Colleges that teach robot mapping and navigation with ROS ask us for a ready-built machine for lab classes.
We need a four-wheeled teaching robot car with a laser scanner, a depth camera and a touch screen.

1. Volume: 200 a year.
2. It drives in any direction without turning first, and turns on the spot, on hard floors in dry rooms.
3. It carries 3 kg of student equipment on top. Its own mass is at most 8 kg.
4. With that load it reaches 0.75 m/s on the level at nominal battery voltage, and pulls away at 1 m/s² up a 10 degree ramp, diagonally too.
5. Ground clearance: at least 25 mm.
6. Storage shelves limit it to 460 mm long, 360 mm wide and 325 mm high.
7. The laser scanner reaches 20 m and sees at least 240 degrees, ahead and to both sides.
8. The screen is at least 9 inches and can be read by students standing behind the robot.
9. It runs 1.5 hours on a charge at an average of 60 W. Our chargers suit three-cell lithium-ion packs (11.1 V) and have a two-pole GX12 plug.
10. Free for students: two USB sockets, four network sockets, and a battery-voltage outlet for a 5.5 x 2.1 mm barrel plug.
11. One blow of the hand stops the drive. Stopped or switched off, the robot must not run away down the ramp.
12. One person lifts it with one hand; allow 140 N for the jerk.
13. Driven into a wall, its foremost part takes 280 N without a lasting bend.
14. The battery and any motor can be changed with hand tools, with the equipment above left in place.
15. We assemble in-house. Our suppliers cover sheet metal, machining, casting, moulding, extrusion, printing, rubber, circuit boards and coating.

## Design

**What the wheels must deliver**

At the limits the robot weighs 8 + 3 = 11 kg. I allow 5% rolling drag. Pulling away up 10 degrees at 1 m/s² takes 11 x (1 + 0.49 + 1.70) = 35 N.

- Straight ahead, four wheels of 48.5 mm radius share it: 35 x 0.0485 / 4 = 0.42 N m each.
- Diagonally, only two wheels pull, through rollers at 45 degrees: 35 / 2 x 0.707 x 0.0485 = 0.60 N m each. This case sizes the motor.

The other load cases are 140 N on the handle, 280 N on the camera and 30 N on the upper deck.

**Layout choices**

| Choice | Taken | Alternative | Why it loses |
|---|---|---|---|
| Moving sideways | four mecanum wheels, each on its own motor | four steered wheels | four more motors add 1.24 kg, a sixth of the mass limit, and the wheels must turn before it sidesteps |
| Axles | fixed to the body | front axle that swings | needs its own carrier and more than the 4 mm between wheel and arch; flat floors don't call for it |
| Laser scanner | ahead of the screen, at its height | above the screen | its lens starts 23 mm over its base, so the base would stand at 272 mm and the cap at 331, over the 325 limit |
| Body | folded sheet, printed trim | moulded shell | large moulds for 200 a year, and every change of sensor alters them |

The battery and motor controller lie low, between the axles. The computer, USB hub and network switch stand on the main deck at 135 mm. The scanner and payload go on the upper deck at 231 mm. The screen faces the rear at 45 degrees.

**Motor, shaft and clearance**

At 0.60 N m on 11.1 V the wheel turns at about 142 rpm, which is 9 W. I take a 10 W, 12 V gearmotor, geared 56:1 to 205 rpm. It is rated at 0.64 N m, the current limit allows 0.95, and it stalls at 2.6.

On two wheels, each carries 54 N, plus 20 N of side thrust at the floor. Where the shaft's flat begins, the moment is 54 x 30 + 20 x 48.5 = 2,590 N mm. The 6 mm shaft has about 19 mm³ there, so it sees about 140 MPa. I estimate 230 N on the gearbox's front ball bearing at 10 kg; its life is to be tested, and the shaft's fatigue at the flat worked out.

The shaft sits 7 mm off the gearbox's centre. I turn the gearbox upward, so its underside is at 37 mm. Turned down it would hang at 23 mm and miss the clearance target.

**A wheel that rolls round**

Sixteen rollers stand on a 43 mm radius. Where one roller hands over to the next, 11.25 degrees from its middle, the end of its 24.6 mm tyre still reaches 48.5 mm from the axle, so the wheel rolls round. Two equal pressed plates, back to back, hold the rollers between their ears. The ears end at 47 mm radius, 1.5 mm off the floor. Each roller's brass core turns on a clamped steel sleeve 0.4 mm longer than the core, so the roller stays free when its screw is tight.

**The camera meets the wall first**

The camera stands 11 mm ahead of the nose. Beside the window in its 3 mm steel post, 34 mm of width remains: 280 N x 31 mm / 51 mm³ = 170 MPa, against a yield of 235.

The post stands on a flat nose plate. Each half of the plate takes 280 x 59 / 2 = 8.3 N m. It is worst beside an 11 mm hole, where two webs of 6.5 x 4 mm take the twist: 8.3 N m / 2 / 24 mm³ is about 170 MPa in shear. 5052 yields in shear near 110 and 7075-T6 near 290, so this one plate is 7075. It is too hard for press-in nuts, so the post's M3 threads are tapped through its 4 mm.

**A handle from the skirt**

The rear skirt runs round as a 37 x 2 mm bar. Of the 140 N, 110 N acts square to it. Over the 215 mm straight, counted as pinned, that is 110 x 215 / 4 = 5.9 N m. The printed grip inside the bar is about as stiff as the bar and takes half, leaving 3.0 N m / 24.7 mm³ = 120 MPa in the aluminium. At least 26 mm stays free for fingers.

**Pieces and how they are made**

| Pieces | Material | Process and what it asks |
|---|---|---|
| Belly box, main deck, nose bracket, upper deck, cradle, display brackets, strap, tray | 5052-H32, 2 mm | laser and brake, but the tray stays flat; reliefs at corners, slots where bends add up |
| Front and rear skirt | 5052-H32, 2 mm | laser, brake, then corners rolled to 30 mm radius |
| Nose plate | 7075-T6, 4 mm | laser, drilled and tapped; air-drying paint, as an oven would soften it |
| Camera post | S235, 3 mm | laser, brake; foot drilled after bending |
| Front and rear trim | PA12 | sintered powder; no draft needed |
| Wheel plates, two hands | 5052-H32, 1.2 mm | laser-cut blank, pressed |
| Hubs, spacers | 6061-T6 | turned, drilled |
| Roller tyres, cores, sleeves | natural rubber, brass, stainless 304 | rubber moulded on turned core; sleeve cut from tube |
| Battery pads | foam | laser-cut |
| Controller | FR4 | four-layer board |

The motor holes in the belly box are drilled in a jig after bending, which sets the axles' heights and spacing.

**Supply, stop and leads**

The bought pack is 11.1 V, 9.8 Ah: 109 Wh, or 1.8 hours at 60 W. Computer, sensors, screen and switch draw 25.5 W, and the rest is for conversion and driving. The main and charging fuses are changed from above the deck.

The red stop button cuts the supply to the motor bridges and drops two relays that short the windings. This brakes without power.

The motors point inward, and their leads meet at the controller. Leads to the tray and deck have 100 mm spare, so either can be lifted away. Grommets guard them where they pass a deck.

**Assembly and service**

1. Motors and panel fittings go into the belly box, then the tray from below. Its leads are plugged from above while the box is open.
2. The loaded main deck follows, then nose, camera, upper deck and display.
3. The skirts go on, and the wheels last, with their top rollers forming an X.

For service, six screws release the tray with the battery. With its wheel off, a motor leaves through the same hatch.

**Check against the brief**

| Need | Verdict |
|---|---|
| 1. 200 a year | met: no large moulds |
| 2. Any direction | met on flat floors, turning on the spot too; with fixed axles an uneven floor can lift a wheel and skew its path, and there the front axle must swing |
| 3. Payload 3 kg | met: even if all 30 N crossed one 12 mm strip beside a slot in the upper deck, it would see 30 x 32 / 8 = 120 MPa, against a yield of 190 |
| 3. Mass 8 kg | to be tested: estimated at 6.4 kg, though adding up the pieces gives nearer 7.2 |
| 4. Speed | met straight ahead: 174 rpm at 0.20 N m is 0.88 m/s. Diagonally, at 0.28 N m, it reaches 0.85 / 1.41 = 0.60; if 0.75 is wanted there too, motor and gearing must change |
| 4. Ramp start | to be tested: 0.60 N m is needed and 0.64 rated, but the rotors' inertia, times 56² at the wheel, has yet to be added. Diagonally the two driving wheels need a grip of 17.5 / 27 = 0.65; if they slip, the rubber must change |
| 5. Clearance | met: 29 mm under the tray's screws |
| 6. Size | met: 414 x 319 x 295 mm, over handle, camera and roller screws |
| 7. Laser view | met: 25 m and about 285 degrees; the screen shades the rear 75, which are masked. Equipment on the upper deck must stand in that shade or stay below the lens |
| 8. Screen | met: 10.1 inches; at 45 degrees it squarely faces eyes 1.5 m up and 1.8 m away, for which letters must be set 9 mm high |
| 9. Run time, charger | met: 1.8 h by calculation; GX12 socket |
| 10. Free sockets | met: three USB, five network, one outlet, which follows the battery's voltage |
| 11. Stop | the blow stops it, but the ramp stays open, as it doesn't hold: it creeps at about 0.04 m/s empty and 0.06 loaded, or 0.09 without drag. Chock it to park; if the buyer rules out creeping, it needs brakes that hold without power |
| 12. Lifting | to be tested: 120 MPa in the bar against a yield of 190, if the grip takes its half; if not, the bar must be thicker |
| 13. Wall, 280 N | to be tested: the section holds, but the skin at the window's corners may yield; if a bend stays, the window must narrow |
| 14. Service | met: with the robot raised, the tray drops out and a 107 mm motor passes the 197 x 192 mm hatch |
| 15. Own assembly, suppliers | met with screws and pressed-in parts, but no supplier covers foam: buy the pads cut |

A crash at full speed is worse than need 13. It brings about 4 J, which 280 N would need 14 mm to absorb, so it can bend the post. That is unresolved: the camera needs a buffer with that travel, or the buyer must agree to replace the post, a separate piece on four screws.

design.py (build123d, millimetres) builds the pieces and their assembly, and ends with product, the parts list, where each made piece names the folder of its shop programs. Its other words: bodies: what moves as one, the first standing still; joins: how the copies of a body hold; joints: a tree, each at 0 in the pose drawn; rolls: how it runs on the floor; cables: drawn only; order: each copy with the way it comes from, and how far; show: about six seconds of the product at work; along: threaded on before the wire is fixed; carries: the load of its use; yearly: how many are made in a year; spec: the ratings, loads, sizes and flows of such a product; drives: what moves each axis; tools: tool points with their payload. Part 1 of 3:

FILE: design.py
"""Four-wheel mecanum teaching robot with lidar, depth camera and display.
x points to its right, y forward, z up; the origin is on the floor, midway between the axles."""
from functools import cache
from math import atan2, cos, degrees, radians, sin, sqrt, tan

from build123d import *


SIDES = (-1, 1)
SUBTRACT, INTERSECT = Mode.SUBTRACT, Mode.INTERSECT
STANDING = (Align.CENTER, Align.CENTER, Align.MIN)
HANGING = (Align.CENTER, Align.CENTER, Align.MAX)

# Sheet and holes
T, BEND_R = 2, 2
BEND = T + BEND_R  # from a bend's outer corner to the flat
CLEAR_M2, CLEAR_M3, CLEAR_M4 = 2.2, 3.4, 4.5
CLINCH_HOLE, CLINCH_HOLE_M4, STUD_HOLE, TAPPING_PILOT, BAR_HOLE, BAR_PILOT = 4.2, 5.4, 3, 2.3, 2.5, 1.7
SLOT_PLAY = 1.6  # a slot is so much longer than wide where bends add up
KNOCK_OUT_W, KNOCK_OUT_BRIDGES = 14, (10, 5)  # the middle and the end bridges
SCORE_W, SCORE_DEPTH = 0.6, 0.3  # the hairline round a knock-out is scored, not cut through

# Wheels
WHEELBASE, TRACK, WHEEL_R = 238, 288, 48.5
ROLLERS, ROLLER_R, TYRE_END_R, TYRE_L = 16, 5.5, 4.7, 24.6
ROLLER_CIRCLE = WHEEL_R - ROLLER_R
EAR_GAP = 26
SLEEVE_D, SLEEVE_WALL, SLEEVE_L, SLEEVE_LEAD_IN = 4, 0.9, EAR_GAP - 0.2, 0.2  # it slips in between the ears, and its screw (0.35 N m) draws them onto its wide ends
CORE_D, CORE_BORE, CORE_L = 6, 4.1, SLEEVE_L - 0.4
PLATE_T, BOSS_H, BOSS_R, VALLEY_IN_R, VALLEY_OUT_R = 1.2, 8, 19, 22.5, 25.5
CLOCK_PIN_D, CLOCK_PIN_L, CLOCK_PIN_R = 1.5, 4, 24.1  # a spring pin through both valleys: the plates go together in one place only, ear facing ear
CONE_ANGLE, RIM_R, STEP_SIDE, EAR_R, EAR_TIP_R = 40, 42.5, 5.4, 3.8, 47
WHEEL_BORE, WHEEL_BOLTS, WHEEL_BOLT_R = 17, 6, 15
SPACER_D, SPACER_L = 36, 2 * (BOSS_H - PLATE_T)
HUB_D, HUB_FLANGE_D, HUB_FLANGE_T, HUB_BARREL_L = 18, 38, 3, 20
SPIGOT_D, SPIGOT_L, SPIGOT_HOLLOW, SET_SCREW_AT, LEAD_IN = 16.9, 15.5, (14, 10), 7, 0.5
HUB_END = -(BOSS_H + HUB_FLANGE_T + HUB_BARREL_L)

# Gearmotor, 37 mm spur gearbox on a 545 can, with an offset D-shaft in two ball bearings
GEARBOX_D, GEARBOX_L, CAN_D, CAN_L, SHAFT_OFFSET = 37, 24, 36, 50, 7
MOTOR_BOSS_D, MOTOR_BOSS_L, SHAFT_D, SHAFT_FLAT, SHAFT_L, MOTOR_SCREW_R = 12, 6, 6, 2.5, 21.5, 15.5
MOTOR_BACK, MOTOR_SOCKET, MOTOR_SOCKET_TOP = -(GEARBOX_L + CAN_L), (24, 10, 9), 18  # JST VH, six poles

# Main deck and button panel
DECK_Z, DECK_FRONT, DECK_REAR, DECK_LIP_Z = 135, 150, -135, 109
DECK_LIP_Y = (-130, 146)
PANEL_ANGLE, PANEL_L, PANEL_ROW, PANEL_WINDOW, PANEL_SCREW_X = 45, 42, -20.5, (188, 21), 103
METER_X, METER_SCREW_X, POWER_X, SOCKET_X, OUTLET_X, STOP_X = -66, 15.5, -36, 31, 58.5, 75.5
POWER_D, SOCKET_D, OUTLET_D, STOP_D, MUSHROOM_D = 16, 12, 8, 16, 20
FITTING_L, LUG_L = 18, 6
GROMMET_AT, GROMMET_HOLE = (78, -30), 20
FUSE_AT, CHARGE_FUSE_AT, FUSE_D, FUSE_L = (85, 100), (78, 128), 14, 34  # the fuses are changed from above, and the main one isolates the battery
CONVERTER_AT, CONVERTER_SIZE, CONVERTER_SCREWS = (78, 30), (30, 46, 20), 58  # it hangs under the deck, which cools it

# Belly box
BELLY_X, BELLY_Z, BELLY_REAR, BELLY_FRONT, BELLY_CHIN = 108, 33, -133, 138, (154, 54)
BELLY_WALL_Z, BELLY_LIP_X, BELLY_LIP_Y = 126, 131, (-45, 148)
GRILLE_ANGLE, GRILLE_SLOTS, GRILLE_TOP_SLOT, GRILLE_PITCH, GRILLE_SLOT_W = 24, (180, 160, 140, 120), 67, 8, 3
SWITCH_FLANGE_X, SWITCH_FLANGE_TOP, CORNER_GAP = 112, -6, 0.6
HATCH, TRAY_SIZE, TRAY_SCREW_AT = (197, 192), (208, 216), (85, 102)  # the tray shuts the hatch in the floor
TRAY_Z, TRAY_KEY = BELLY_Z - T, 15  # one screw stands aside, so that the tray goes on one way only
HUB_BORE_L = BELLY_X - T + SHAFT_L - (TRACK / 2 + HUB_END)  # the shaft's end stops the hub 1 mm before the gearbox's boss

# Skirts and trim
SKIRT_X, SKIRT_R, SEAM_GAP, ARCH_Z, TUCK_Z, TUCK_ANGLE, TUCK_L = 137.5, 30, 0.5, 101, 71, 18, 24
SEAM_TOP_Y, SEAM_KNEE, GAP_Y = -43, (-29.5, 109.5), (-13, -3.5)
FRONT_ARCH_Y, REAR_ARCH_Y = (34.5, 51, 163), (-51.5, -67)
SKIRT_SCREW_Z, SKIRT_SCREW_Y = 120, (-55, -7)
SKIRT_STUD_Y, SKIRT_STUD_D = -120, 5.5  # flush keyhole studs hook the handle into the deck's lips
SKIRT_STUD_NECK_D, SKIRT_STUD_PLAY = 3.1, 0.5  # room for powder and paint, round the neck and under the head
ARM_Y, ARM_ANGLE, ARM_L, ARM_DEPTH, BAR_SCREW_X, BAR_SCREW_DROP = -160, 38, 61, 37, 94, 12
GRIP_X, GRIP_T, GRIP_R = 100, 5.5, 4  # the trim runs down inside the bar as a rounded grip, 26 mm or more from the grille
NOSE_Y, NOSE_TOP_Z, NOSE_BOTTOM_Z, NOSE_SCREW_X, NOSE_SCREW_Z = 195, 116, 50, 33, 76
NOSE_SLOT, NOSE_SLOT_Z, NOSE_NOTCH, BADGE = (76, 10), 88, (62, 37, 65), (35, 28, 111)
CORNER_Y, CORNER_ARCH_Z = NOSE_Y - SKIRT_R, 97
TRIM_GAP, TRIM_RIBS = 0.5, 5
REAR_TRIM_LAND, REAR_TRIM_SIDE_W, REAR_TRIM_BAR_W, REAR_TRIM_SLOPE_H, REAR_TRIM_H = 2.5, 14, 9, 18, 21
FRONT_TRIM_Z, FRONT_TRIM_RIDGE, FRONT_TRIM_STEP = 110, (132, 177, 126.2), (2.5, 1.2)
NOSE_BRACKET_X, NOSE_BRACKET_LOW_Z, NOSE_BRACKET_SCREW, TRIM_SCREW_AT = 50, 54, (35, 119), (40, 181)

# Nose plate and camera
NOSE_PLATE_T, NOSE_PLATE_X, NOSE_PLATE_Y, NOSE_PLATE_CHAMFER, NOSE_PLATE_WINDOW = 4, 129, (110, 192), 31, (104, 168)
NOSE_PLATE_SCREW_X, NOSE_PLATE_SCREW_Y = 118, (121, 135)
NOSE_PLATE_TOP = DECK_Z + NOSE_PLATE_T
POST_X, POST_Y, POST_FOOT_X, POST_SHOULDER_Z, POST_WINDOW, POST_WINDOW_Z, POST_HOLE_AT = 35, 183, 60, 147, (36, 18), 174, (29, 176)
POST_T, POST_BEND_R, POST_SCREW_XS, POST_SCREW_Y, POST_TOP, LEAD_SLOT_W = 3, 3, (16, 48), 174, 206, 12
POST_THREAD_D, POST_THREAD_PITCH = 3, 0.5  # M3, tapped through the nose plate, which is too hard for clinch nuts
CAMERA_L, CAMERA_H, CAMERA_D, CAMERA_Z, CAMERA_SCREW_X = 165, 24, 23, 196, 22.5
CAMERA_LENSES, CAMERA_LENS_D, CAMERA_BUSH_L, CAMERA_RIM = (-37, -11, 37), 15, 12, 1

# Upper deck and lidar
TOWER_X, TOWER_Z, TOWER_Y, TOWER_L, TOWER_EDGE_Z, TOWER_NECK_Z = 128.5, 231, 61, 162, 218, 202
LEG_W, LEG_SLOT_W, LEG_SLOT_Z, FOOT_X, FOOT_BOLT_X, FOOT_BOLT_PITCH = 49, 8, (145, 201), 109, 117, 25
TOWER_SLOT, TOWER_SLOT_X, TOWER_SLOT_PITCH, TOWER_KNOCK_OUT_L, TOWER_KNOCK_OUT_Z = (62, 20), 97, 76, 53, 211.5
LIDAR_Y, LIDAR_R, LIDAR_FLATS, LIDAR_FRONT, LIDAR_H, LIDAR_BASE_H, LIDAR_GAP = 98, 59.5, (-38, 41), 36.5, 42, 13, 0.8
LIDAR_RIBS, LIDAR_RIB_PITCH, LIDAR_RIB, LIDAR_RING, LIDAR_LID_HOLES = 5, 4, (1.8, 2), (34.5, 37.5), ((-17, -38), (22, -39), (-25, 30))
CAP_D, CAP_TOP, CAP_HOLE_R, CAP_HOLE_ANGLES, CAP_RING_D = 66, 59, 27, (100, -35, -125), 29
LENS_ANGLE, LENS_SIZE, LENS_RIM, LENS_DEPTH, LENS_BROW = -11, (16, 19), 2.5, 10, 0.5
LENS_BAY = ((24, 20.5, 5.5), (21, 20, 6.5), (18, 19.5, 7.5))  # half width, height and depth of its three steps
LASER_AT, LASER_POCKET, LASER_SLANT = (24, 30), (16, 9), -38
LOBE_X, LOBE_Y, LOBE_R, LOBE_ROOT, LOBE_FLOOR, LOBE_RIB_Z, LOBE_WALL = -69, (-51, 5), 24, (-30, 36), 4, 11, 1.3
LOBE_RIBS = (((-53.5, 9), (-53.5, -50)), ((-69, -25), (-36, -25)), ((-69, -11), (-35, 31)), ((-61, 14), (-36, -1)), ((-36, -24), (-42, -51)))
LOBE_ARC, LOBE_BOSSES = ((-35, -2), (-48, -11), (-69, -18)), (((-60, -9), 5), ((-46, -37), 8))
LIDAR_SCREWS, LIDAR_CABLE_AT = (56, 50), (20, 26)

# Display, cradle and brackets; s runs up the screen, w out of it
DISPLAY_AT, DISPLAY_ANGLE, DISPLAY_SIZE, SCREEN_SIZE, SCREEN_S = (-145, 187), 45, (245, 152, 8), (222.5, 132), 77
BEZEL_T, SCREEN_T, SCREEN_LAP, SCREEN_ROOM = 0.8, 1.2, 2, 1.5  # the panel lies behind the bezel
HUMP_SIZE, HUMP_S, DISPLAY_PORT_W = (110, 40, 11), 124, -14.5
DISPLAY_PORTS = {"video": 115, "USB-C": 136}  # in the hump's right end, beyond the cradle
VESA, VESA_S = 75, 52.5  # VESA 75, M4
CRADLE_X, CRADLE_S, SHELF_X, LIP_X, LIP_W, LIP_S = 118, 100, 106, 63, 16, 10
CRADLE_BACK = -DISPLAY_SIZE[2] - T
BRACKET_X, BRACKET_Y, BRACKET_LEAN, BRACKET_IN_X = 119.5, (-116, -59), 21, 102
BRACKET_TABS, BRACKET_NOTCH_W, BRACKET_SLOT_X, BRACKET_SLOT_Y = ((6, 19.5), (44, 61)), -21, 109, (-111, -93)
BRACKET_WINDOW, BRACKET_KNOCK_OUT_AT, BRACKET_KNOCK_OUT_L = ((-108, 144), (-77, 144), (-85.5, 166.5)), (-102.5, 176.5), 51
TAB_IN_X, CRADLE_STUD_X = 89, 96  # a socket driver passes the foot
BRACKET_SCREW_X, BRACKET_SCREW_Y = 111, (-85, -67)  # driven from below, beside the belly's wall

# Units on the main deck
STANDOFF_L, BOARD_T = 8, 1.6
COMPUTER_Y, COMPUTER_SIZE, COMPUTER_HOLES, COMPUTER_HOLES_Y = 38.5, (108, 84), (98, 56), 10.5
COMPUTER_TERMINALS, TERMINAL_H = (25, -33), 8
# The sockets in its right edge, which has 70 mm of free deck before it: kind, y, height over the board
COMPUTER_PORTS = {"display": ("video", -32, 7), "network": ("RJ45", -5.5, 7), "lidar": ("USB-A", 11, 12.5), "free": ("USB-A", 11, 4),
                  "hub": ("USB-A", 27.5, 12.5), "camera": ("USB-A", 27.5, 4)}
USB_HUB_AT, USB_HUB_SIZE, USB_HUB_SCREWS = (-85.5, -19), (19, 62, 20), 50
USB_HUB_PORTS = {"uplink": ("USB-A", 22.5), "display": ("USB-A", 6), "supply": ("DC", -7), "free": ("USB-A", -20)}  # one more is free in its rear end
NET_SWITCH_AT, NET_SWITCH_SIZE, NET_SWITCH_SCREWS = (0, -59), (86, 60, 22), 74
NET_SWITCH_PORTS = {"uplink": ("RJ45", 13), "supply": ("DC", -13)}  # in its right end
# Plugs: the nose that enters the socket and the body before it, each wide, high and long
PLUG_SIZES = {"USB-A": ((12, 4.5, 9), (16, 7.5, 26)), "USB-C": ((8.3, 2.5, 6.5), (12, 6.5, 22)), "video": ((14, 4.5, 8), (20, 10, 28)),
              "RJ45": ((11.7, 8, 13), (13, 11, 26)), "DC": ((5.5, 5.5, 9.5), (9, 9, 13))}
PLUG_GRIP = 0.05  # a socket's springs are drawn so far into its plug
DC_BOOT = (6.5, 14)  # the DC plugs are angled, and their leads leave upward

# Units on the tray
CONTROLLER_Y, CONTROLLER_SIZE, CONTROLLER_HOLES = -45, (150, 96), (140, 86)
BATTERY_Y, BATTERY_SIZE, BATTERY_PLAY, PAD_T, PAD_SQUEEZED = 54, (114, 70, 39), 0.5, 6, 4
STRAP_W, STRAP_FOOT, STRAP_SCREWS, STRAP_TAB = 50, 20, (142, 30), (40, 22)

# Plugs on the controller, from its middle
PLUGS = {"front left": (-68, 22), "rear left": (-68, -22), "front right": (68, 22), "rear right": (68, -22), "battery": (-36.5, 40),
         "power": (-12, 25.5), "converter": (4, 25.5), "CAN": (14, -42), "meter": (-34, -42), "outlet": (26, -42), "stop": (37, -42)}


def leaning(y, z, angle):
    """A plane across the robot through (y, z), which rises forward at that angle."""
    return Plane(origin=(0, y, z), x_dir=(1, 0, 0), z_dir=(0, -sin(radians(angle)), cos(radians(angle))))


PANEL = leaning(DECK_REAR, DECK_Z, PANEL_ANGLE)
SWITCH_FLANGE = PANEL.offset(-T)
GRILLE = leaning(BELLY_REAR, BELLY_Z, 90 + GRILLE_ANGLE)
ARM = leaning(ARM_Y, DECK_Z, ARM_ANGLE)
DISPLAY = leaning(*DISPLAY_AT, DISPLAY_ANGLE)


def side_view(plane, s, w=0):
    """(y, z) of the point s along a leaning plane and w above it."""
    point = plane.from_local_coords((0, s, w))
    return point.Y, point.Z


def crossing(plane, other):
    """(y, z) where two leaning planes meet."""
    return side_view(plane, (other.origin - plane.origin).dot(other.z_dir) / plane.y_dir.dot(other.z_dir))


def both_sides(x, *ys):
    return [(side * x, y) for side in SIDES for y in ys]


def grid(x, y, across, along):
    return [(x + i * across / 2, y + j * along / 2) for i in SIDES for j in SIDES]


# Screw patterns that two pieces share
FOOT_BOLTS = grid(0, TOWER_Y, 2 * FOOT_BOLT_X, FOOT_BOLT_PITCH)
NOSE_PLATE_SCREWS = both_sides(NOSE_PLATE_SCREW_X, *NOSE_PLATE_SCREW_Y)
BRACKET_SCREWS = both_sides(BRACKET_SCREW_X, *BRACKET_SCREW_Y)
CRADLE_STUDS = both_sides(CRADLE_STUD_X, *(sum(tab) / 2 for tab in BRACKET_TABS))
VESA_SCREWS = grid(0, VESA_S, VESA, VESA)
PANEL_SCREWS = both_sides(PANEL_SCREW_X, PANEL_ROW)
METER_SCREWS = [(METER_X + side * METER_SCREW_X, PANEL_ROW) for side in SIDES]
COMPUTER_POSTS = grid(0, COMPUTER_Y + COMPUTER_HOLES_Y, *COMPUTER_HOLES)
CONTROLLER_POSTS = grid(0, CONTROLLER_Y, *CONTROLLER_HOLES)
DECK_UNIT_SCREWS = [*((USB_HUB_AT[0], USB_HUB_AT[1] + side * USB_HUB_SCREWS / 2) for side in SIDES), *both_sides(NET_SWITCH_SCREWS / 2, NET_SWITCH_AT[1])]
STRAP_HOLES = grid(0, BATTERY_Y, *STRAP_SCREWS)
CONVERTER_STUDS = [(CONVERTER_AT[0], CONVERTER_AT[1] + side * CONVERTER_SCREWS / 2) for side in SIDES]
TRAY_SCREWS = [*grid(0, 0, *(2 * at for at in TRAY_SCREW_AT)), (0, -TRAY_SCREW_AT[1]), (TRAY_KEY, TRAY_SCREW_AT[1])]
POST_SCREWS = [place for x in POST_SCREW_XS for place in both_sides(x, POST_SCREW_Y)]
MOTOR_SCREWS = [(MOTOR_SCREW_R * cos(radians(a)), SHAFT_OFFSET + MOTOR_SCREW_R * sin(radians(a))) for a in range(0, 360, 60)]

# Each corner: name, side, end, hand of the rollers. Seen from above the top rollers form an X
CORNERS = [("front left", -1, 1, 1), ("front right", 1, 1, -1), ("rear left", -1, -1, -1), ("rear right", 1, -1, 1)]


def axle(side, end, x):
    """A plane across an axle, x from the robot's middle: z points outward, y up."""
    return Plane(origin=(side * x, end * WHEELBASE / 2, WHEEL_R), x_dir=(0, side, 0), z_dir=(side, 0, 0))


def roller_plane(hand):
    """The middle of a wheel's first roller; z is its pin, at 45 degrees to the axle."""
    return Plane(origin=(ROLLER_CIRCLE, 0, 0), x_dir=(0, hand, -1), z_dir=(0, hand, 1))


# ---------------------------------------------------------------- sketches that several pieces use

def outline(*corners):
    """A polygon through (x, y) corners; a third number rounds that corner."""
    points = [Vector(c[0], c[1]) for c in corners]
    if sum(a.cross(b).Z for a, b in zip(points, points[1:] + points[:1])) < 0:
        points.reverse()
    with BuildSketch() as sketch:
        Polygon(*points, align=None)
        for x, y, radius in (c for c in corners if len(c) == 3):
            fillet(sketch.vertices().sort_by_distance((x, y, 0))[0], radius)
    return sketch.sketch


def symmetric(*half):
    """An outline from the corners of its right half."""
    return outline(*half, *((-c[0], *c[1:]) for c in reversed(half)))


def bent_section(*corners, radius=BEND_R, thickness=T):
    """The section of a folded sheet: the corners run along one face, and the metal lies to their left."""
    points = [Vector(c) for c in corners]
    normals = [Vector(0, 0, 1).cross(b - a).normalized() for a, b in zip(points, points[1:])]
    near, far = [], []
    for point, before, after in zip(points, normals[:1] + normals, normals + normals[-1:]):
        other, turn = point + (before + after) * (thickness / (1 + before.dot(after))), before.cross(after).Z
        radii = [[], []] if abs(turn) < 1e-6 else [[radius + thickness], [radius]] if turn > 0 else [[radius], [radius + thickness]]
        near.append((point.X, point.Y, *radii[0]))
        far.append((other.X, other.Y, *radii[1]))
    return outline(*near, *reversed(far))


def holes(diameter, places):
    with BuildSketch() as sketch:
        with Locations(*places):
            Circle(diameter / 2)
    return sketch.sketch


def slots(width, places, angle=0):
    with BuildSketch() as sketch:
        with Locations(*places):
            SlotCenterToCenter(SLOT_PLAY, width, rotation=angle)
    return sketch.sketch


def knock_out(at, angle, length):
    """The hairline round an obround, broken by six bridges."""
    middle, end = KNOCK_OUT_BRIDGES
    with BuildSketch() as sketch:
        SlotOverall(length, KNOCK_OUT_W)
        SlotOverall(length - 2 * SCORE_W, KNOCK_OUT_W - 2 * SCORE_W, mode=SUBTRACT)
        Rectangle(middle, 2 * KNOCK_OUT_W, mode=SUBTRACT)
        with GridLocations(length - KNOCK_OUT_W - end, 0, 2, 1):
            Rectangle(end, 2 * KNOCK_OUT_W, mode=SUBTRACT)
    return Pos(at) * Rot(0, 0, angle) * sketch.sketch


# ---------------------------------------------------------------- chassis

def make_belly_box():
    top, flat_x, end_x = DECK_Z - T, BELLY_X - BEND, BELLY_X - T - CORNER_GAP
    chin_angle = atan2(BELLY_CHIN[1] - BELLY_Z, BELLY_CHIN[0] - BELLY_FRONT)
    floor_y = (BELLY_REAR + BEND * tan(radians(90 - GRILLE_ANGLE) / 2), BELLY_FRONT - BEND * tan(chin_angle / 2))
    chin, under_flange = leaning(BELLY_FRONT, BELLY_Z, degrees(chin_angle)), SWITCH_FLANGE.offset(-T - 1)
    with BuildPart() as box:
        # Floor, grille, switch flange and front wall
        lengthwise = bent_section(side_view(SWITCH_FLANGE, SWITCH_FLANGE_TOP), crossing(GRILLE, SWITCH_FLANGE), (BELLY_REAR, BELLY_Z),
                                  (BELLY_FRONT, BELLY_Z), BELLY_CHIN, (BELLY_CHIN[0], BELLY_WALL_Z))
        extrude(Plane.YZ * lengthwise, end_x, both=True)
        # Corner reliefs, square to each face
        for face, length in ((Plane.XY.offset(BELLY_Z), BELLY_FRONT), (GRILLE, 7), (chin, 7)):
            with Locations(*(face.location * Pos(side * BELLY_X, 0) for side in SIDES)):
                Box(2 * BEND, 2 * length, 2 * BEND, mode=SUBTRACT)
        with BuildSketch(SWITCH_FLANGE):
            with Locations((0, SWITCH_FLANGE_TOP)):
                Rectangle(2 * SWITCH_FLANGE_X, 29, align=(Align.CENTER, Align.MAX))
        extrude(amount=-T)
        # Side walls with their bends and lips
        wall = outline((floor_y[0], BELLY_Z + BEND), side_view(GRILLE, 8), crossing(GRILLE, under_flange), crossing(under_flange, Plane.XY.offset(BELLY_WALL_Z)),
                       (BELLY_LIP_Y[0], BELLY_WALL_Z), (BELLY_LIP_Y[0], top - BEND), (BELLY_LIP_Y[1], top - BEND), (BELLY_CHIN[0], BELLY_WALL_Z),
                       BELLY_CHIN, side_view(chin, 8), (floor_y[1], BELLY_Z + BEND))
        with BuildPart(mode=Mode.PRIVATE) as side:
            extrude(Plane.YZ.offset(BELLY_X) * wall, -T)
            with BuildSketch(Plane.XZ.offset(-floor_y[0])):
                with Locations((flat_x, BELLY_Z + BEND)):
                    Circle(BEND)
                    Circle(BEND_R, mode=SUBTRACT)
                    Rectangle(BEND, BEND, align=(Align.MIN, Align.MAX), mode=INTERSECT)
            extrude(amount=floor_y[0] - floor_y[1])
            lip = bent_section((BELLY_X, top - BEND - 1), (BELLY_X, top - T), (BELLY_LIP_X, top - T))
            extrude(Plane.XZ.offset(-BELLY_LIP_Y[0]) * lip, BELLY_LIP_Y[0] - BELLY_LIP_Y[1])
        add([side.part, side.part.mirror(Plane.YZ)])
        # Grille slots
        with BuildSketch(GRILLE):
            for row, length in enumerate(GRILLE_SLOTS):
                with Locations((0, GRILLE_TOP_SLOT - row * GRILLE_PITCH)):
                    SlotOverall(length, GRILLE_SLOT_W)
        extrude(amount=-T, mode=SUBTRACT)
        # Panel fittings
        with BuildSketch(SWITCH_FLANGE):
            for x, diameter in ((POWER_X, POWER_D), (SOCKET_X, SOCKET_D), (OUTLET_X, OUTLET_D), (STOP_X, STOP_D), (METER_X, 6)):
                add(holes(diameter + 0.2, [(x, PANEL_ROW)]))
            add(holes(CLEAR_M2, METER_SCREWS))
            add(holes(CLINCH_HOLE, PANEL_SCREWS))
        extrude(amount=-T, mode=SUBTRACT)
        # Motor faces: the gearbox's boss is the pilot
        with BuildSketch(*(axle(s, end, BELLY_X) for _, s, end, _ in CORNERS)):
            Circle(MOTOR_BOSS_D / 2)
            add(holes(CLEAR_M3, MOTOR_SCREWS))
        extrude(amount=-T, mode=SUBTRACT)
        # Floor, lips and front wall
        with BuildSketch(Plane.XY.offset(BELLY_Z)):
            RectangleRounded(*HATCH, 4)
            add(holes(CLINCH_HOLE, TRAY_SCREWS))
        with BuildSketch(Plane.XY.offset(top - T)):
            add(holes(CLEAR_M4, FOOT_BOLTS))
            add(holes(CLINCH_HOLE, NOSE_PLATE_SCREWS))
        with BuildSketch(Plane.XZ.offset(-BELLY_CHIN[0])):
            add(holes(CLINCH_HOLE, both_sides(*NOSE_BRACKET_SCREW)))
        extrude(amount=T, mode=SUBTRACT)
    return box.part


def make_tray():
    """It carries battery and controller, and comes out downward; the motors come out through the same hatch"""
    with BuildPart() as tray:
        with BuildSketch():
            RectangleRounded(*TRAY_SIZE, 8)
            add(holes(CLINCH_HOLE, CONTROLLER_POSTS), mode=SUBTRACT)
            add(holes(CLEAR_M3, TRAY_SCREWS), mode=SUBTRACT)
            add(slots(CLEAR_M3, STRAP_HOLES), mode=SUBTRACT)
        extrude(amount=T)
    return tray.part


def make_main_deck():
    edge = SKIRT_X - T
    with BuildPart() as deck:
        lengthwise = bent_section((DECK_FRONT, DECK_Z), (DECK_REAR, DECK_Z), side_view(PANEL, -PANEL_L))
        extrude(Plane.YZ * lengthwise, edge - BEND, both=True)
        across = bent_section((edge, DECK_LIP_Z), (edge, DECK_Z), (-edge, DECK_Z), (-edge, DECK_LIP_Z))
        extrude(Plane.XZ.offset(-DECK_LIP_Y[0]) * across, DECK_LIP_Y[0] - DECK_LIP_Y[1])
        with Locations(*((x, y, DECK_Z) for x, y in both_sides(edge - BEND, DECK_LIP_Y[0] - 1, DECK_LIP_Y[1] + 1))):
            Box(2 * T, T, 2 * T, mode=SUBTRACT)  # bend reliefs
        with BuildSketch(PANEL):
            with Locations((0, PANEL_ROW)):
                SlotOverall(*PANEL_WINDOW)
            add(slots(CLEAR_M3, PANEL_SCREWS, 90))
        with BuildSketch(Plane.XY.offset(DECK_Z)):
            add(holes(CLEAR_M4, FOOT_BOLTS))
            add(holes(CLEAR_M3, NOSE_PLATE_SCREWS + DECK_UNIT_SCREWS + BRACKET_SCREWS))
            add(holes(CLINCH_HOLE, COMPUTER_POSTS))
            add(holes(STUD_HOLE, CONVERTER_STUDS))
            add(holes(FUSE_D + 0.2, [FUSE_AT, CHARGE_FUSE_AT]))
            add(holes(GROMMET_HOLE, [GROMMET_AT]))
        extrude(amount=-T, mode=SUBTRACT)
        with BuildSketch(Plane.YZ):
            add(holes(CLINCH_HOLE, [(y, SKIRT_SCREW_Z) for y in SKIRT_SCREW_Y]))
            with Locations((DECK_LIP_Y[0], SKIRT_SCREW_Z)):  # the rear skirt's studs slide in here
                SlotCenterToCenter(2 * (SKIRT_STUD_Y - DECK_LIP_Y[0]), SKIRT_STUD_NECK_D + SKIRT_STUD_PLAY)
        extrude(amount=edge, both=True, mode=SUBTRACT)
    return deck.part


def tuck(rear_y, front_y, *corners):
    """The part of the right skirt that folds in between the wheels; its corners are (y, way down)."""
    hinge = Axis((SKIRT_X - BEND, 0, TUCK_Z), (0, 1, 0))
    with BuildPart() as fold:
        extrude(Plane.YZ.offset(SKIRT_X) * outline((rear_y, TUCK_Z), *((y, TUCK_Z - down) for y, down in corners), (front_y, TUCK_Z)), -T)
    with BuildPart() as part:
        with BuildSketch(Plane.XY.offset(TUCK_Z)):
            with Locations((SKIRT_X - T, rear_y)):
                Rectangle(T, front_y - rear_y, align=Align.MIN)
        revolve(axis=hinge, revolution_arc=TUCK_ANGLE)
        add(fold.part.rotate(hinge, TUCK_ANGLE))
    return part.part


def nose_top(y):
    """The height of the front skirt's edge and of the trim, which fall toward the nose."""
    return DECK_Z - (DECK_Z - NOSE_TOP_Z) * (y - CORNER_Y) / SKIRT_R


def make_front_skirt():
    corner_x, (knee_y, knee_z) = SKIRT_X - SKIRT_R, SEAM_KNEE
    with BuildPart() as corner:
        with BuildSketch(Plane.XY.offset(NOSE_BOTTOM_Z)):
            with Locations((corner_x, CORNER_Y)):
                Circle(SKIRT_R)
                Circle(SKIRT_R - T, mode=SUBTRACT)
                Rectangle(SKIRT_R, SKIRT_R, align=Align.MIN, mode=INTERSECT)
        extrude(amount=DECK_Z)
        # Its upper and lower edges wind round the corner, square to the sheet
        for angle in range(-10, 101, 10):
            c, s = cos(radians(angle)), sin(radians(angle))
            low, high = CORNER_ARCH_Z - (CORNER_ARCH_Z - NOSE_BOTTOM_Z) * angle / 45, nose_top(CORNER_Y + SKIRT_R * s)
            with BuildSketch(Plane(origin=(corner_x, CORNER_Y, 0), x_dir=(c, s, 0), z_dir=(s, -c, 0))):
                with Locations((SKIRT_R - 2 * T, low)):
                    Rectangle(3 * T, high - low, align=Align.MIN)
        loft(mode=INTERSECT)
    with BuildPart() as skirt:
        side = outline((SEAM_TOP_Y, DECK_Z, 2), SEAM_KNEE, (knee_y + 5, knee_z), (GAP_Y[1], TUCK_Z), (FRONT_ARCH_Y[0], TUCK_Z),
                       (FRONT_ARCH_Y[1], ARCH_Z, 6), (FRONT_ARCH_Y[2], ARCH_Z, 4), (CORNER_Y, CORNER_ARCH_Z), (CORNER_Y, DECK_Z))
        extrude(Plane.YZ.offset(SKIRT_X) * side, -T)
        add(tuck(GAP_Y[1], FRONT_ARCH_Y[0], (-2.5, 9), (-7, 16), (-4.5, TUCK_L), (30, TUCK_L)))
        add(corner.part)
        mirror(about=Plane.YZ)
        nose = symmetric((NOSE_NOTCH[1], NOSE_NOTCH[2], 4), (NOSE_NOTCH[0], NOSE_BOTTOM_Z, 8), (corner_x, NOSE_BOTTOM_Z), (corner_x, NOSE_TOP_Z),
                         (BADGE[0], NOSE_TOP_Z), (BADGE[1], BADGE[2]))
        extrude(Plane.XZ.offset(-NOSE_Y) * nose, T)
        with BuildSketch(Plane.XZ.offset(-NOSE_Y)):
            with Locations((0, NOSE_SLOT_Z)):
                SlotOverall(*NOSE_SLOT)
            add(holes(CLEAR_M3, both_sides(NOSE_SCREW_X, NOSE_SCREW_Z)))
        extrude(amount=T, mode=SUBTRACT)
        extrude(Plane.YZ * slots(CLEAR_M3, [(SKIRT_SCREW_Y[1], SKIRT_SCREW_Z)]), SKIRT_X, both=True, mode=SUBTRACT)
    return skirt.part


def make_rear_skirt():
    straight, knee_y = ARM_L - SKIRT_R - 5, SEAM_KNEE[0] - SEAM_GAP
    with BuildPart() as skirt:
        side = outline((SEAM_TOP_Y - SEAM_GAP, DECK_Z, 4), (ARM_Y, DECK_Z, 12), side_view(ARM, -straight), side_view(ARM, -straight, -ARM_DEPTH),
                       (*crossing(ARM.offset(-ARM_DEPTH), Plane.XY.offset(ARCH_Z)), 8), (REAR_ARCH_Y[1], ARCH_Z, 6), (REAR_ARCH_Y[0], TUCK_Z),
                       (GAP_Y[0], TUCK_Z), (knee_y, ARCH_Z), (knee_y, SEAM_KNEE[1]))
        extrude(Plane.YZ.offset(SKIRT_X) * side, -T)
        add(tuck(REAR_ARCH_Y[0], GAP_Y[0], (-47, TUCK_L), (-4.5 - SEAM_GAP, TUCK_L), (-7 - SEAM_GAP, 16), (-11, 16)))
        mirror(about=Plane.YZ)
        # The bar is the carrying handle
        bar = bent_section((-SKIRT_X, -straight), (-SKIRT_X, -ARM_L), (SKIRT_X, -ARM_L), (SKIRT_X, -straight), radius=SKIRT_R - T)
        extrude(ARM * bar, -ARM_DEPTH)
        with BuildSketch(Plane.YZ):
            add(slots(CLEAR_M3, [(SKIRT_SCREW_Y[0], SKIRT_SCREW_Z)]))
            add(holes(SKIRT_STUD_D, [(SKIRT_STUD_Y, SKIRT_SCREW_Z)]))
        extrude(amount=SKIRT_X, both=True, mode=SUBTRACT)
        with Locations(*BAR_SCREWS):
            Cylinder(BAR_HOLE / 2, T, align=HANGING, mode=SUBTRACT)
    return skirt.part


BAR_SCREWS = [ARM.location * Location((side * BAR_SCREW_X, -ARM_L, -BAR_SCREW_DROP), (90, 0, 0)) for side in SIDES]


def rear_trim_section(width):
    """Fluted on the inside; x = 0 lies against the skirt."""
    crests = [Vector(-REAR_TRIM_LAND - (width - REAR_TRIM_LAND) * k / TRIM_RIBS, -REAR_TRIM_SLOPE_H * k / TRIM_RIBS) for k in range(TRIM_RIBS + 1)]
    with BuildSketch() as section:
        with BuildLine():
            Polyline(crests[-1], (-width, -REAR_TRIM_H), (0, -REAR_TRIM_H), (0, 0), crests[0])
            for upper, lower in zip(crests, crests[1:]):  # a land, then a flute
                land = upper + (lower - upper) * 0.3
                Line(upper, land)
                SagittaArc(land, lower, width / 20)
        make_face()
    return section.sketch


def make_rear_trim():
    """It is screwed against the bar, which it stiffens and pads for the fingers, and has room at both arms."""
    edge, radius = SKIRT_X - T - TRIM_GAP, SKIRT_R - T
    corner = ARM.location * Pos(edge - radius, SKIRT_R - ARM_L)
    # It narrows round the corner, from the arm to the bar
    sections = [corner * Rot(0, 0, -90 * k / 6) * Pos(radius, 0) * Rot(90, 0, 0) * rear_trim_section(REAR_TRIM_SIDE_W + (REAR_TRIM_BAR_W - REAR_TRIM_SIDE_W) * k / 6)
                for k in range(7)]
    with BuildPart() as grip:
        section = outline((0, -REAR_TRIM_H), (REAR_TRIM_BAR_W, -REAR_TRIM_H), (GRIP_T, -ARM_DEPTH, GRIP_R), (0, -ARM_DEPTH))
        extrude(ARM * (Pos(0, T - ARM_L) * (Plane.YZ * section)), GRIP_X, both=True)
    with BuildPart() as trim:
        loft(sections)
        extrude(sections[0], ARM_L + 10, dir=ARM.y_dir)
        extrude(sections[-1], edge - radius, dir=(-1, 0, 0))
        mirror(about=Plane.YZ)
        add(grip.part)
        # The arms run out between the button panel and a facet that falls inward from the deck's level
        split(bisect_by=PANEL.offset(TRIM_GAP))
        split(bisect_by=Plane.XY.offset(DECK_Z), keep=Keep.BOTTOM)
        for side in SIDES:
            facet = outline((side * (edge - REAR_TRIM_LAND), DECK_Z), (side * (edge - REAR_TRIM_LAND - 16), DECK_Z - 11), (side * (edge - 20), DECK_Z + 5))
            extrude(Plane.XZ * facet, WHEELBASE, mode=SUBTRACT)
        split(bisect_by=Plane.XZ.offset(-DECK_REAR + 2))
        with Locations(*BAR_SCREWS):
            Cylinder(BAR_PILOT / 2, 7.1, align=HANGING, mode=SUBTRACT)
    return trim.part


def make_front_trim():
    edge, nose, radius = SKIRT_X - T - TRIM_GAP, NOSE_Y - T - TRIM_GAP, SKIRT_R - T - TRIM_GAP
    (ridge_x, ridge_y, ridge_z), (tread, riser) = FRONT_TRIM_RIDGE, FRONT_TRIM_STEP
    with BuildPart() as trim:
        extrude(Plane.XY.offset(FRONT_TRIM_Z) * symmetric((edge, DECK_FRONT + 0.5), (edge, nose, radius)), DECK_Z - FRONT_TRIM_Z)
        # The badge fills the notch in the skirt
        badge = symmetric((BADGE[1] - TRIM_GAP, BADGE[2] + TRIM_GAP), (BADGE[0] - TRIM_GAP, NOSE_TOP_Z + TRIM_GAP), (BADGE[0] - TRIM_GAP, DECK_Z))
        extrude(Plane.XZ.offset(-NOSE_Y) * badge, T + 1)
        slope = outline((CORNER_Y, DECK_Z), (NOSE_Y + 1, nose_top(NOSE_Y + 1)), (NOSE_Y + 1, DECK_Z))
        extrude(Plane.YZ * slope, SKIRT_X, both=True, mode=SUBTRACT)
        # Ribs step down to the opening
        for k in range(TRIM_RIBS):
            floor = ridge_z - k * riser if k < TRIM_RIBS - 1 else FRONT_TRIM_Z
            step = symmetric((ridge_x - k * tread, DECK_FRONT - 10), (ridge_x - k * tread, ridge_y - k * tread, 16 - k * tread))
            extrude(Plane.XY.offset(floor) * step, DECK_Z - floor, mode=SUBTRACT)
        extrude(Plane.XY.offset(FRONT_TRIM_Z) * holes(TAPPING_PILOT, both_sides(*TRIM_SCREW_AT)), 10, mode=SUBTRACT)
    return trim.part


def make_nose_bracket():
    wall, face = BELLY_CHIN[0], NOSE_Y - T
    with BuildPart() as bracket:
        section = bent_section((face, NOSE_BRACKET_LOW_Z), (face, FRONT_TRIM_Z), (wall + T, FRONT_TRIM_Z), (wall + T, BELLY_WALL_Z))
        extrude(Plane.YZ * section, NOSE_BRACKET_X, both=True)
        with BuildSketch(Plane.XZ.offset(-face)):
            add(holes(CLINCH_HOLE, both_sides(NOSE_SCREW_X, NOSE_SCREW_Z)))
        with BuildSketch(Plane.XZ.offset(-wall - T)):
            add(holes(CLEAR_M3, both_sides(*NOSE_BRACKET_SCREW)))
        with BuildSketch(Plane.XY.offset(FRONT_TRIM_Z - T)):
            add(holes(CLEAR_M3, both_sides(*TRIM_SCREW_AT)))
        extrude(amount=T, mode=SUBTRACT)
    return bracket.part


def make_nose_plate():
    (rear, front), (window_x, window_y) = NOSE_PLATE_Y, NOSE_PLATE_WINDOW
    with BuildPart() as plate:
        with BuildSketch():
            add(symmetric((window_x - 10, window_y, 2), (window_x, window_y - 10, 2), (window_x, rear, 3), (NOSE_PLATE_X, rear, 3),
                          (NOSE_PLATE_X, front - NOSE_PLATE_CHAMFER, 3), (NOSE_PLATE_X - NOSE_PLATE_CHAMFER, front, 3)))
            for side in SIDES:
                with Locations((side * 106, 170)):
                    SlotOverall(27, 7, rotation=-45 * side, mode=SUBTRACT)
                for y, length in zip(NOSE_PLATE_SCREW_Y, (7, 14)):
                    with Locations((side * NOSE_PLATE_SCREW_X, y)):
                        SlotOverall(length, CLEAR_M3, rotation=90, mode=SUBTRACT)
            add(holes(11, both_sides(74, 180)), mode=SUBTRACT)
            add(holes(POST_THREAD_D, POST_SCREWS), mode=SUBTRACT)
        extrude(amount=NOSE_PLATE_T)
    return plate.part


def make_camera_post():
    """An upright plate, whose wide foot is folded back and screwed to the nose plate. It is steel, because the camera meets a wall first."""
    heel = NOSE_PLATE_WINDOW[1]
    with BuildPart() as post:
        section = bent_section((heel, NOSE_PLATE_TOP), (POST_Y, NOSE_PLATE_TOP), (POST_Y, POST_TOP), radius=POST_BEND_R, thickness=POST_T)
        extrude(Plane.YZ * section, POST_FOOT_X, both=True)
        face = symmetric((POST_FOOT_X, NOSE_PLATE_TOP), (POST_FOOT_X, POST_SHOULDER_Z, 2), (POST_X, POST_SHOULDER_Z + POST_T, 8), (POST_X, POST_TOP, 4))
        extrude(Plane.XZ.offset(-POST_Y) * face, POST_Y - heel, mode=INTERSECT)
        fillet(post.edges().filter_by(Axis.Z).group_by(Axis.Y)[0], 3)
        with BuildSketch(Plane.XZ.offset(-POST_Y)):
            with Locations((0, POST_WINDOW_Z)):
                RectangleRounded(*POST_WINDOW, 4)
            add(holes(CLEAR_M3, both_sides(CAMERA_SCREW_X, CAMERA_Z) + both_sides(*POST_HOLE_AT)))
            with Locations((0, POST_TOP)):  # open at the top: the camera's lead drops in with its plug on
                SlotCenterToCenter(2 * (POST_TOP - CAMERA_Z), LEAD_SLOT_W, rotation=90)
        with BuildSketch(Plane.XY.offset(NOSE_PLATE_TOP)):
            add(holes(CLEAR_M3, POST_SCREWS))
        extrude(amount=POST_T, mode=SUBTRACT)
    return post.part


def make_upper_deck():
    """One sheet: the deck, two T-shaped legs and their feet. y = 0 is its middle."""
    with BuildPart() as deck:
        section = bent_section((FOOT_X, DECK_Z), (TOWER_X, DECK_Z), (TOWER_X, TOWER_Z), (-TOWER_X, TOWER_Z), (-TOWER_X, DECK_Z), (-FOOT_X, DECK_Z))
        extrude(Plane.XZ * section, TOWER_L / 2, both=True)
        with BuildSketch(Plane.YZ):
            add(symmetric((LEG_W / 2, DECK_Z), (LEG_W / 2, TOWER_NECK_Z, 5), (TOWER_L / 2, TOWER_EDGE_Z, 3), (TOWER_L / 2, TOWER_Z)))
            with Locations((0, sum(LEG_SLOT_Z) / 2)):
                SlotOverall(LEG_SLOT_Z[1] - LEG_SLOT_Z[0], LEG_SLOT_W, rotation=90, mode=SUBTRACT)
        extrude(amount=TOWER_X, both=True, mode=INTERSECT)
        for side in SIDES:
            extrude(Plane.YZ.offset(side * TOWER_X) * knock_out((0, TOWER_KNOCK_OUT_Z), 0, TOWER_KNOCK_OUT_L), SCORE_DEPTH, dir=(-side, 0, 0), mode=SUBTRACT)
        # Slots that run through the bends
        for y, z, width, reach_x, reach_z in ((0, TOWER_Z, LEG_SLOT_W, BEND + 0.5, BEND + 0.5),
                                              *((side * FOOT_BOLT_PITCH / 2, DECK_Z, CLEAR_M4, BEND + 0.2, BEND + 1) for side in SIDES)):
            for side in SIDES:
                with BuildSketch(Plane.YZ.offset(side * (TOWER_X - BEND / 2))):
                    with Locations((y, z)):
                        SlotCenterToCenter(2 * reach_z, width, rotation=90)
                with BuildSketch(Plane.XY.offset(z + (BEND / 2 if z == DECK_Z else -BEND / 2))):
                    with Locations((side * TOWER_X, y)):
                        SlotCenterToCenter(2 * reach_x, width)
                extrude(amount=BEND / 2, both=True, mode=SUBTRACT)
        with BuildSketch(Plane.XY.offset(TOWER_Z)):
            with GridLocations(2 * TOWER_SLOT_X, TOWER_SLOT_PITCH, 2, 2):
                SlotOverall(*TOWER_SLOT, rotation=90)
            with Locations(*both_sides(72, TOWER_L / 2 - 7), (0, TOWER_L / 2 - 7)):
                SlotOverall(13, CLEAR_M3)
            add(holes(CLEAR_M3, grid(0, LIDAR_Y - TOWER_Y, *LIDAR_SCREWS)))
            add(holes(GROMMET_HOLE, [(LIDAR_CABLE_AT[0], LIDAR_CABLE_AT[1] - TOWER_Y)]))
        with BuildSketch(Plane.XY.offset(DECK_Z + T)):
            add(holes(CLINCH_HOLE_M4, [(x, y - TOWER_Y) for x, y in FOOT_BOLTS]))  # the bolts come from below
        extrude(amount=-T, mode=SUBTRACT)
    return deck.part

def make_right_display_bracket():
    lean, bend_w = tan(radians(BRACKET_LEAN)), CRADLE_BACK - BEND
    rear_y, front_y = (y - BEND * lean for y in BRACKET_Y)
    (s0, s1), (s2, s3) = BRACKET_TABS
    with BuildPart() as bracket:
        with BuildSketch(Plane.YZ.offset(BRACKET_X)):
            add(outline((rear_y, DECK_Z + BEND), (front_y, DECK_Z + BEND), side_view(DISPLAY, s3, bend_w), side_view(DISPLAY, s2, bend_w),
                        (*side_view(DISPLAY, s2 - 3, BRACKET_NOTCH_W), 1), (*side_view(DISPLAY, s1 - 1, BRACKET_NOTCH_W), 1),
                        side_view(DISPLAY, s1, bend_w), side_view(DISPLAY, s0, bend_w)))
            add(outline(*((*corner, 2) for corner in BRACKET_WINDOW)), mode=SUBTRACT)
        extrude(amount=-T)
        extrude(Plane.YZ.offset(BRACKET_X) * knock_out(BRACKET_KNOCK_OUT_AT, DISPLAY_ANGLE, BRACKET_KNOCK_OUT_L), -SCORE_DEPTH, mode=SUBTRACT)
        foot = bent_section((BRACKET_IN_X, DECK_Z), (BRACKET_X, DECK_Z), (BRACKET_X, DECK_Z + 2 * BEND)) & outline(
            (0, 0), (SKIRT_X, 0), (SKIRT_X, DECK_Z + BEND), (0, DECK_Z + BEND))
        extrude(Plane.XZ.offset(-rear_y) * foot, rear_y - front_y)
        fillet(bracket.edges().filter_by(Axis.Z).group_by(Axis.X)[0], 3)
        tab = bent_section((BRACKET_X, bend_w - BEND), (BRACKET_X, CRADLE_BACK), (TAB_IN_X, CRADLE_BACK)) & outline(
            (0, bend_w), (SKIRT_X, bend_w), (SKIRT_X, 0), (0, 0))
        for start, end in BRACKET_TABS:
            extrude(DISPLAY * (Plane.XZ.offset(-start) * tab), start - end)
        with BuildSketch(DISPLAY.offset(CRADLE_BACK)):
            add(holes(CLEAR_M3, CRADLE_STUDS))
        with BuildSketch(Plane.XY.offset(DECK_Z + T)):
            with Locations((BRACKET_SLOT_X, sum(BRACKET_SLOT_Y) / 2)):
                SlotCenterToCenter(BRACKET_SLOT_Y[1] - BRACKET_SLOT_Y[0], CLEAR_M3, rotation=90)
            add(holes(CLINCH_HOLE, BRACKET_SCREWS))
        extrude(amount=-T, mode=SUBTRACT)
    return bracket.part


def make_left_display_bracket():
    with BuildPart() as bracket:
        add(make_right_display_bracket().mirror(Plane.YZ))
    return bracket.part


def make_cradle():
    """Drawn in the display's frame: y is s, z is w."""
    with BuildPart() as cradle:
        section = bent_section((LIP_S, LIP_W), (-T, LIP_W), (-T, CRADLE_BACK), (2 * BEND, CRADLE_BACK))
        extrude(Plane.YZ * section, SHELF_X, both=True)
        back = symmetric((SHELF_X, BEND), (CRADLE_X, BEND, 3), (CRADLE_X, 68, 5), (60, CRADLE_S, 5))
        extrude(Plane.XY.offset(CRADLE_BACK) * back, T)
        # The shelf is cut away between the two lips
        between = symmetric((LIP_X - 10, 1), (LIP_X, LIP_W - BEND - 1), (LIP_X, LIP_W))
        extrude(Plane.XZ * between, LIP_S, both=True, mode=SUBTRACT)
        fillet(cradle.edges().filter_by(Axis.Z).filter_by_position(Axis.Y, LIP_S, LIP_S).filter_by_position(Axis.Z, 0, LIP_W), 5)
        with BuildSketch(Plane.XY.offset(CRADLE_BACK)):
            add(slots(CLEAR_M4, VESA_SCREWS, 90))
            add(holes(STUD_HOLE, CRADLE_STUDS))
            with Locations((0, VESA_S)):
                RectangleRounded(50, 50, 6)
        extrude(amount=T, mode=SUBTRACT)
    return cradle.part


STRAP_H = BATTERY_SIZE[2] + 2 * PAD_SQUEEZED + T


def make_battery_strap():
    """A hat over the battery, with a tab before and behind it"""
    wall, end = BATTERY_SIZE[0] / 2 + T + BATTERY_PLAY, BATTERY_SIZE[1] / 2 + T + BATTERY_PLAY
    with BuildPart() as strap:
        hat = bent_section((wall + STRAP_FOOT, T), (wall, T), (wall, STRAP_H), (-wall, STRAP_H), (-wall, T), (-wall - STRAP_FOOT, T))
        extrude(Plane.XZ * hat, STRAP_W / 2, both=True)
        tabs = bent_section((end, STRAP_H - STRAP_TAB[1]), (end, STRAP_H), (-end, STRAP_H), (-end, STRAP_H - STRAP_TAB[1]))
        extrude(Plane.YZ * tabs, STRAP_TAB[0] / 2, both=True)
        extrude(holes(CLINCH_HOLE, grid(0, 0, *STRAP_SCREWS)), T, mode=SUBTRACT)
    return strap.part


def make_battery_pad():
    """Foam, squeezed by a third"""
    with BuildPart() as pad:
        with BuildSketch():
            RectangleRounded(BATTERY_SIZE[0] - 10, STRAP_W - 4, 4)
        extrude(amount=PAD_T)
    return pad.part


def make_controller_board():
    """The bare board"""
    with BuildPart() as board:
        with BuildSketch():
            Rectangle(*CONTROLLER_SIZE)
            add(holes(3.2, grid(0, 0, *CONTROLLER_HOLES)), mode=SUBTRACT)
        extrude(amount=BOARD_T)
    return board.part


# ---------------------------------------------------------------- wheels

@cache
def plate_form(hand, lift):
    """All that lies under a wheel plate's inner face (lift 0) or its outer face (lift PLATE_T): boss, valley, cone and sixteen steps."""
    top, reach = BOSS_H - PLATE_T + lift, WHEEL_R + 8
    flank = (lift - PLATE_T) * tan(atan2(BOSS_H - PLATE_T, VALLEY_IN_R - BOSS_R) / 2)
    cone_r, hollow_r = VALLEY_OUT_R + (PLATE_T - lift) * tan(radians(CONE_ANGLE) / 2), 2 * PLATE_T - lift
    with BuildPart() as step:
        along, aside = EAR_GAP / 2 + lift, STEP_SIDE - lift
        y, z = hand * (along + aside) / sqrt(2), (along - aside) / sqrt(2)
        extrude(Plane.YZ.offset(VALLEY_IN_R) * outline((y, z, hollow_r), (y + 30, z + 30), (y - 30, z + 30)), WHEEL_R)
    with BuildPart() as form:
        profile = outline((0, -10), (reach, -10), (reach, lift + (reach - cone_r) * tan(radians(CONE_ANGLE))), (cone_r, lift, hollow_r),
                          (VALLEY_IN_R + flank, lift, hollow_r), (BOSS_R + flank, top, PLATE_T + lift), (0, top))
        revolve(Plane.XZ * profile, Axis.Z)
        with PolarLocations(0, ROLLERS):
            add(step.part, mode=SUBTRACT)
    return form.part


def wheel_plate(hand):
    with BuildSketch() as rim:
        Circle(RIM_R)
        with PolarLocations(0, ROLLERS):
            with Locations((ROLLER_CIRCLE, hand * (EAR_GAP + PLATE_T) / 2 / sqrt(2))):
                Circle(EAR_R)
        fillet(rim.vertices().filter_by(lambda v: abs(Vector(v).length - RIM_R) < 0.01), 2.5)
        Circle(EAR_TIP_R, mode=INTERSECT)  # the ears stay off the floor when the rubber gives
        Circle(WHEEL_BORE / 2, mode=SUBTRACT)
        with PolarLocations(WHEEL_BOLT_R, WHEEL_BOLTS):
            Circle(CLEAR_M3 / 2, mode=SUBTRACT)
        add(holes(CLOCK_PIN_D, [(0, CLOCK_PIN_R)]), mode=SUBTRACT)
    with BuildPart() as plate:
        add(plate_form(hand, PLATE_T))
        add(plate_form(hand, 0), mode=SUBTRACT)
        extrude(rim.sketch, WHEEL_R, both=True, mode=INTERSECT)
        with PolarLocations(0, ROLLERS):
            with Locations(roller_plane(hand).offset(EAR_GAP / 2).location):
                Cylinder(CLEAR_M2 / 2, 3 * PLATE_T, mode=SUBTRACT)
    return plate.part


def make_right_hand_plate():
    return wheel_plate(1)


def make_left_hand_plate():
    return wheel_plate(-1)


def make_hub():
    """z = 0 is the wheel's middle; the bore takes the gearmotor's 6 mm D-shaft."""
    barrel, flange, spigot, back, tip = HUB_D / 2, HUB_FLANGE_D / 2, SPIGOT_D / 2, -BOSS_H - HUB_FLANGE_T, SPIGOT_L - BOSS_H
    bore, floor, hollow, hollow_floor = SHAFT_D / 2, HUB_END + HUB_BORE_L, SPIGOT_HOLLOW[0] / 2, tip - SPIGOT_HOLLOW[1]
    with BuildPart() as hub:
        profile = outline((0, hollow_floor - hollow / tan(radians(59))), (hollow, hollow_floor), (hollow, tip), (spigot - LEAD_IN, tip), (spigot, tip - LEAD_IN),
                          (spigot, -BOSS_H), (flange, -BOSS_H), (flange, back), (barrel, back), (barrel, HUB_END + LEAD_IN), (barrel - LEAD_IN, HUB_END),
                          (bore + LEAD_IN, HUB_END), (bore, HUB_END + LEAD_IN), (bore, floor), (0, floor))
        revolve(Plane.XZ * profile, Axis.Z)
        with PolarLocations(WHEEL_BOLT_R, WHEEL_BOLTS):
            Hole(CLEAR_M3 / 2)
        with Locations(*SET_SCREWS):
            Cylinder(2, HUB_D, align=STANDING, mode=SUBTRACT)  # M4
    return hub.part


SET_SCREWS = [Location((0, 0, HUB_END + SET_SCREW_AT), turn) for turn in ((-90, 0, 0), (0, 90, 0))]  # the first bears on the flat


def make_wheel_spacer():
    with BuildPart() as spacer:
        Cylinder(SPACER_D / 2, SPACER_L)
        Hole(WHEEL_BORE / 2)
        chamfer(spacer.edges().filter_by(GeomType.CIRCLE), LEAD_IN)
        with PolarLocations(WHEEL_BOLT_R, WHEEL_BOLTS):
            Hole(CLEAR_M3 / 2)
    return spacer.part


def make_roller_tyre():
    with BuildPart() as tyre:
        with BuildSketch(Plane.XZ):
            with BuildLine():
                ends = Polyline((TYRE_END_R, -TYRE_L / 2), (CORE_D / 2, -TYRE_L / 2), (CORE_D / 2, TYRE_L / 2), (TYRE_END_R, TYRE_L / 2))
                ThreePointArc(ends @ 1, (ROLLER_R, 0), ends @ 0)
            make_face()
        revolve(axis=Axis.Z)
    return tyre.part


def make_roller_core():
    with BuildPart() as core:
        Cylinder(CORE_D / 2, CORE_L)
        Hole(CORE_BORE / 2)
    return core.part


def make_roller_sleeve():
    with BuildPart() as sleeve:
        Cylinder(SLEEVE_D / 2, SLEEVE_L)
        chamfer(sleeve.edges().filter_by(GeomType.CIRCLE), SLEEVE_LEAD_IN)
        Hole(SLEEVE_D / 2 - SLEEVE_WALL)
    return sleeve.part


# ---------------------------------------------------------------- bought units

def make_gearmotor():
    """z = 0 is its face, and z its output shaft."""
    with BuildPart() as motor:
        with Locations((0, SHAFT_OFFSET)):
            Cylinder(GEARBOX_D / 2, GEARBOX_L, align=HANGING)
            chamfer(motor.edges().filter_by(GeomType.CIRCLE), 0.8)
            Cylinder(CAN_D / 2, -MOTOR_BACK, align=HANGING)
        Cylinder(MOTOR_BOSS_D / 2 - 0.03, MOTOR_BOSS_L, align=STANDING)
        Cylinder(SHAFT_D / 2 + 0.02, 20, mode=SUBTRACT)
        extrude(holes(3, MOTOR_SCREWS), -4, mode=SUBTRACT)
    return motor.part


def make_gearmotor_shaft():
    with BuildPart() as shaft:
        with Locations((0, 0, SHAFT_L)):
            Cylinder(SHAFT_D / 2 - 0.01, SHAFT_L + 9.9, align=HANGING)
        chamfer(shaft.edges().sort_by(Axis.Z)[-1], LEAD_IN)
        with Locations((0, SHAFT_FLAT, SHAFT_L)):
            Box(SHAFT_D, 1, 13.5, align=(Align.CENTER, Align.MIN, Align.MAX), mode=SUBTRACT)
    return shaft.part


def make_gearmotor_encoder():
    """Board, magnet disc, two Hall sensors and the six-pole socket on the motor's back."""
    with BuildPart() as encoder:
        Cylinder(5, 2, align=HANGING)
        with Locations((0, 0, -2)):
            Cylinder(CAN_D / 2, BOARD_T, align=HANGING)
            Cylinder(7, 7, align=HANGING)
            with PolarLocations(9.5, 2, start_angle=225, angular_range=180):
                Box(1.6, 4, 6, align=HANGING)
            with Locations((0, MOTOR_SOCKET_TOP)):
                Box(*MOTOR_SOCKET, align=(Align.CENTER, Align.MAX, Align.MAX))
    return encoder.part


def lidar_plan():
    left, right = LIDAR_FLATS
    with BuildSketch() as plan:
        Circle(LIDAR_R)
        add(outline((left, -LIDAR_R - 1), (right, -LIDAR_R - 1), (right, LIDAR_FRONT, 16), (left, LIDAR_FRONT, 16)), mode=INTERSECT)
        fillet(plan.vertices().filter_by_position(Axis.Y, -LIDAR_R, 0), 4)
    return plan.sketch


def lens_outline(half_width, height, depth):
    """A U under the head's lid, so far behind the head's round face."""
    with BuildSketch(Plane(Rot(0, 0, LENS_ANGLE) * Plane.XZ.offset(LIDAR_R - depth).location)) as sketch:
        with Locations((0, LIDAR_H)):
            Ellipse(half_width, height)
            Rectangle(LIDAR_R, LIDAR_R, align=(Align.CENTER, Align.MAX), mode=INTERSECT)
    return sketch.sketch


def make_lidar():
    """The base, with the motor and its flared, ribbed lobe. z is the axis of the scan."""
    (rear, front), (root_x, _) = LOBE_Y, LOBE_ROOT
    lobe = outline((root_x, rear), (LOBE_X, rear, LOBE_R), (LOBE_X, front, 2), LOBE_ROOT)
    with BuildSketch() as hollow:
        add(lobe)
        offset(amount=-LOBE_WALL)
        add(lidar_plan(), mode=SUBTRACT)
    with BuildSketch() as ribs:
        for start, end in LOBE_RIBS:
            SlotArc(Edge.make_line(start, end), LOBE_WALL)
        for at, diameter in LOBE_BOSSES:
            add(holes(diameter, [at]))
            add(holes(2.5, [at]), mode=SUBTRACT)
        add(hollow.sketch, mode=INTERSECT)
    with BuildSketch() as motor_wall:
        SlotArc(Edge.make_three_point_arc(*LOBE_ARC), LOBE_WALL)
        add(hollow.sketch, mode=INTERSECT)
    with BuildPart() as lidar:
        extrude(lidar_plan() + lobe, LIDAR_BASE_H)
        extrude(Plane.XY.offset(LOBE_FLOOR) * hollow.sketch, LIDAR_BASE_H, mode=SUBTRACT)
        extrude(ribs.sketch, LOBE_RIB_Z)
        extrude(motor_wall.sketch, LIDAR_BASE_H)
        with Locations((0, 0, LIDAR_BASE_H)):
            Cylinder(15, 20, mode=SUBTRACT)  # the head's bearing
        extrude(holes(3, grid(0, 0, *LIDAR_SCREWS)), 7, mode=SUBTRACT)
    return lidar.part
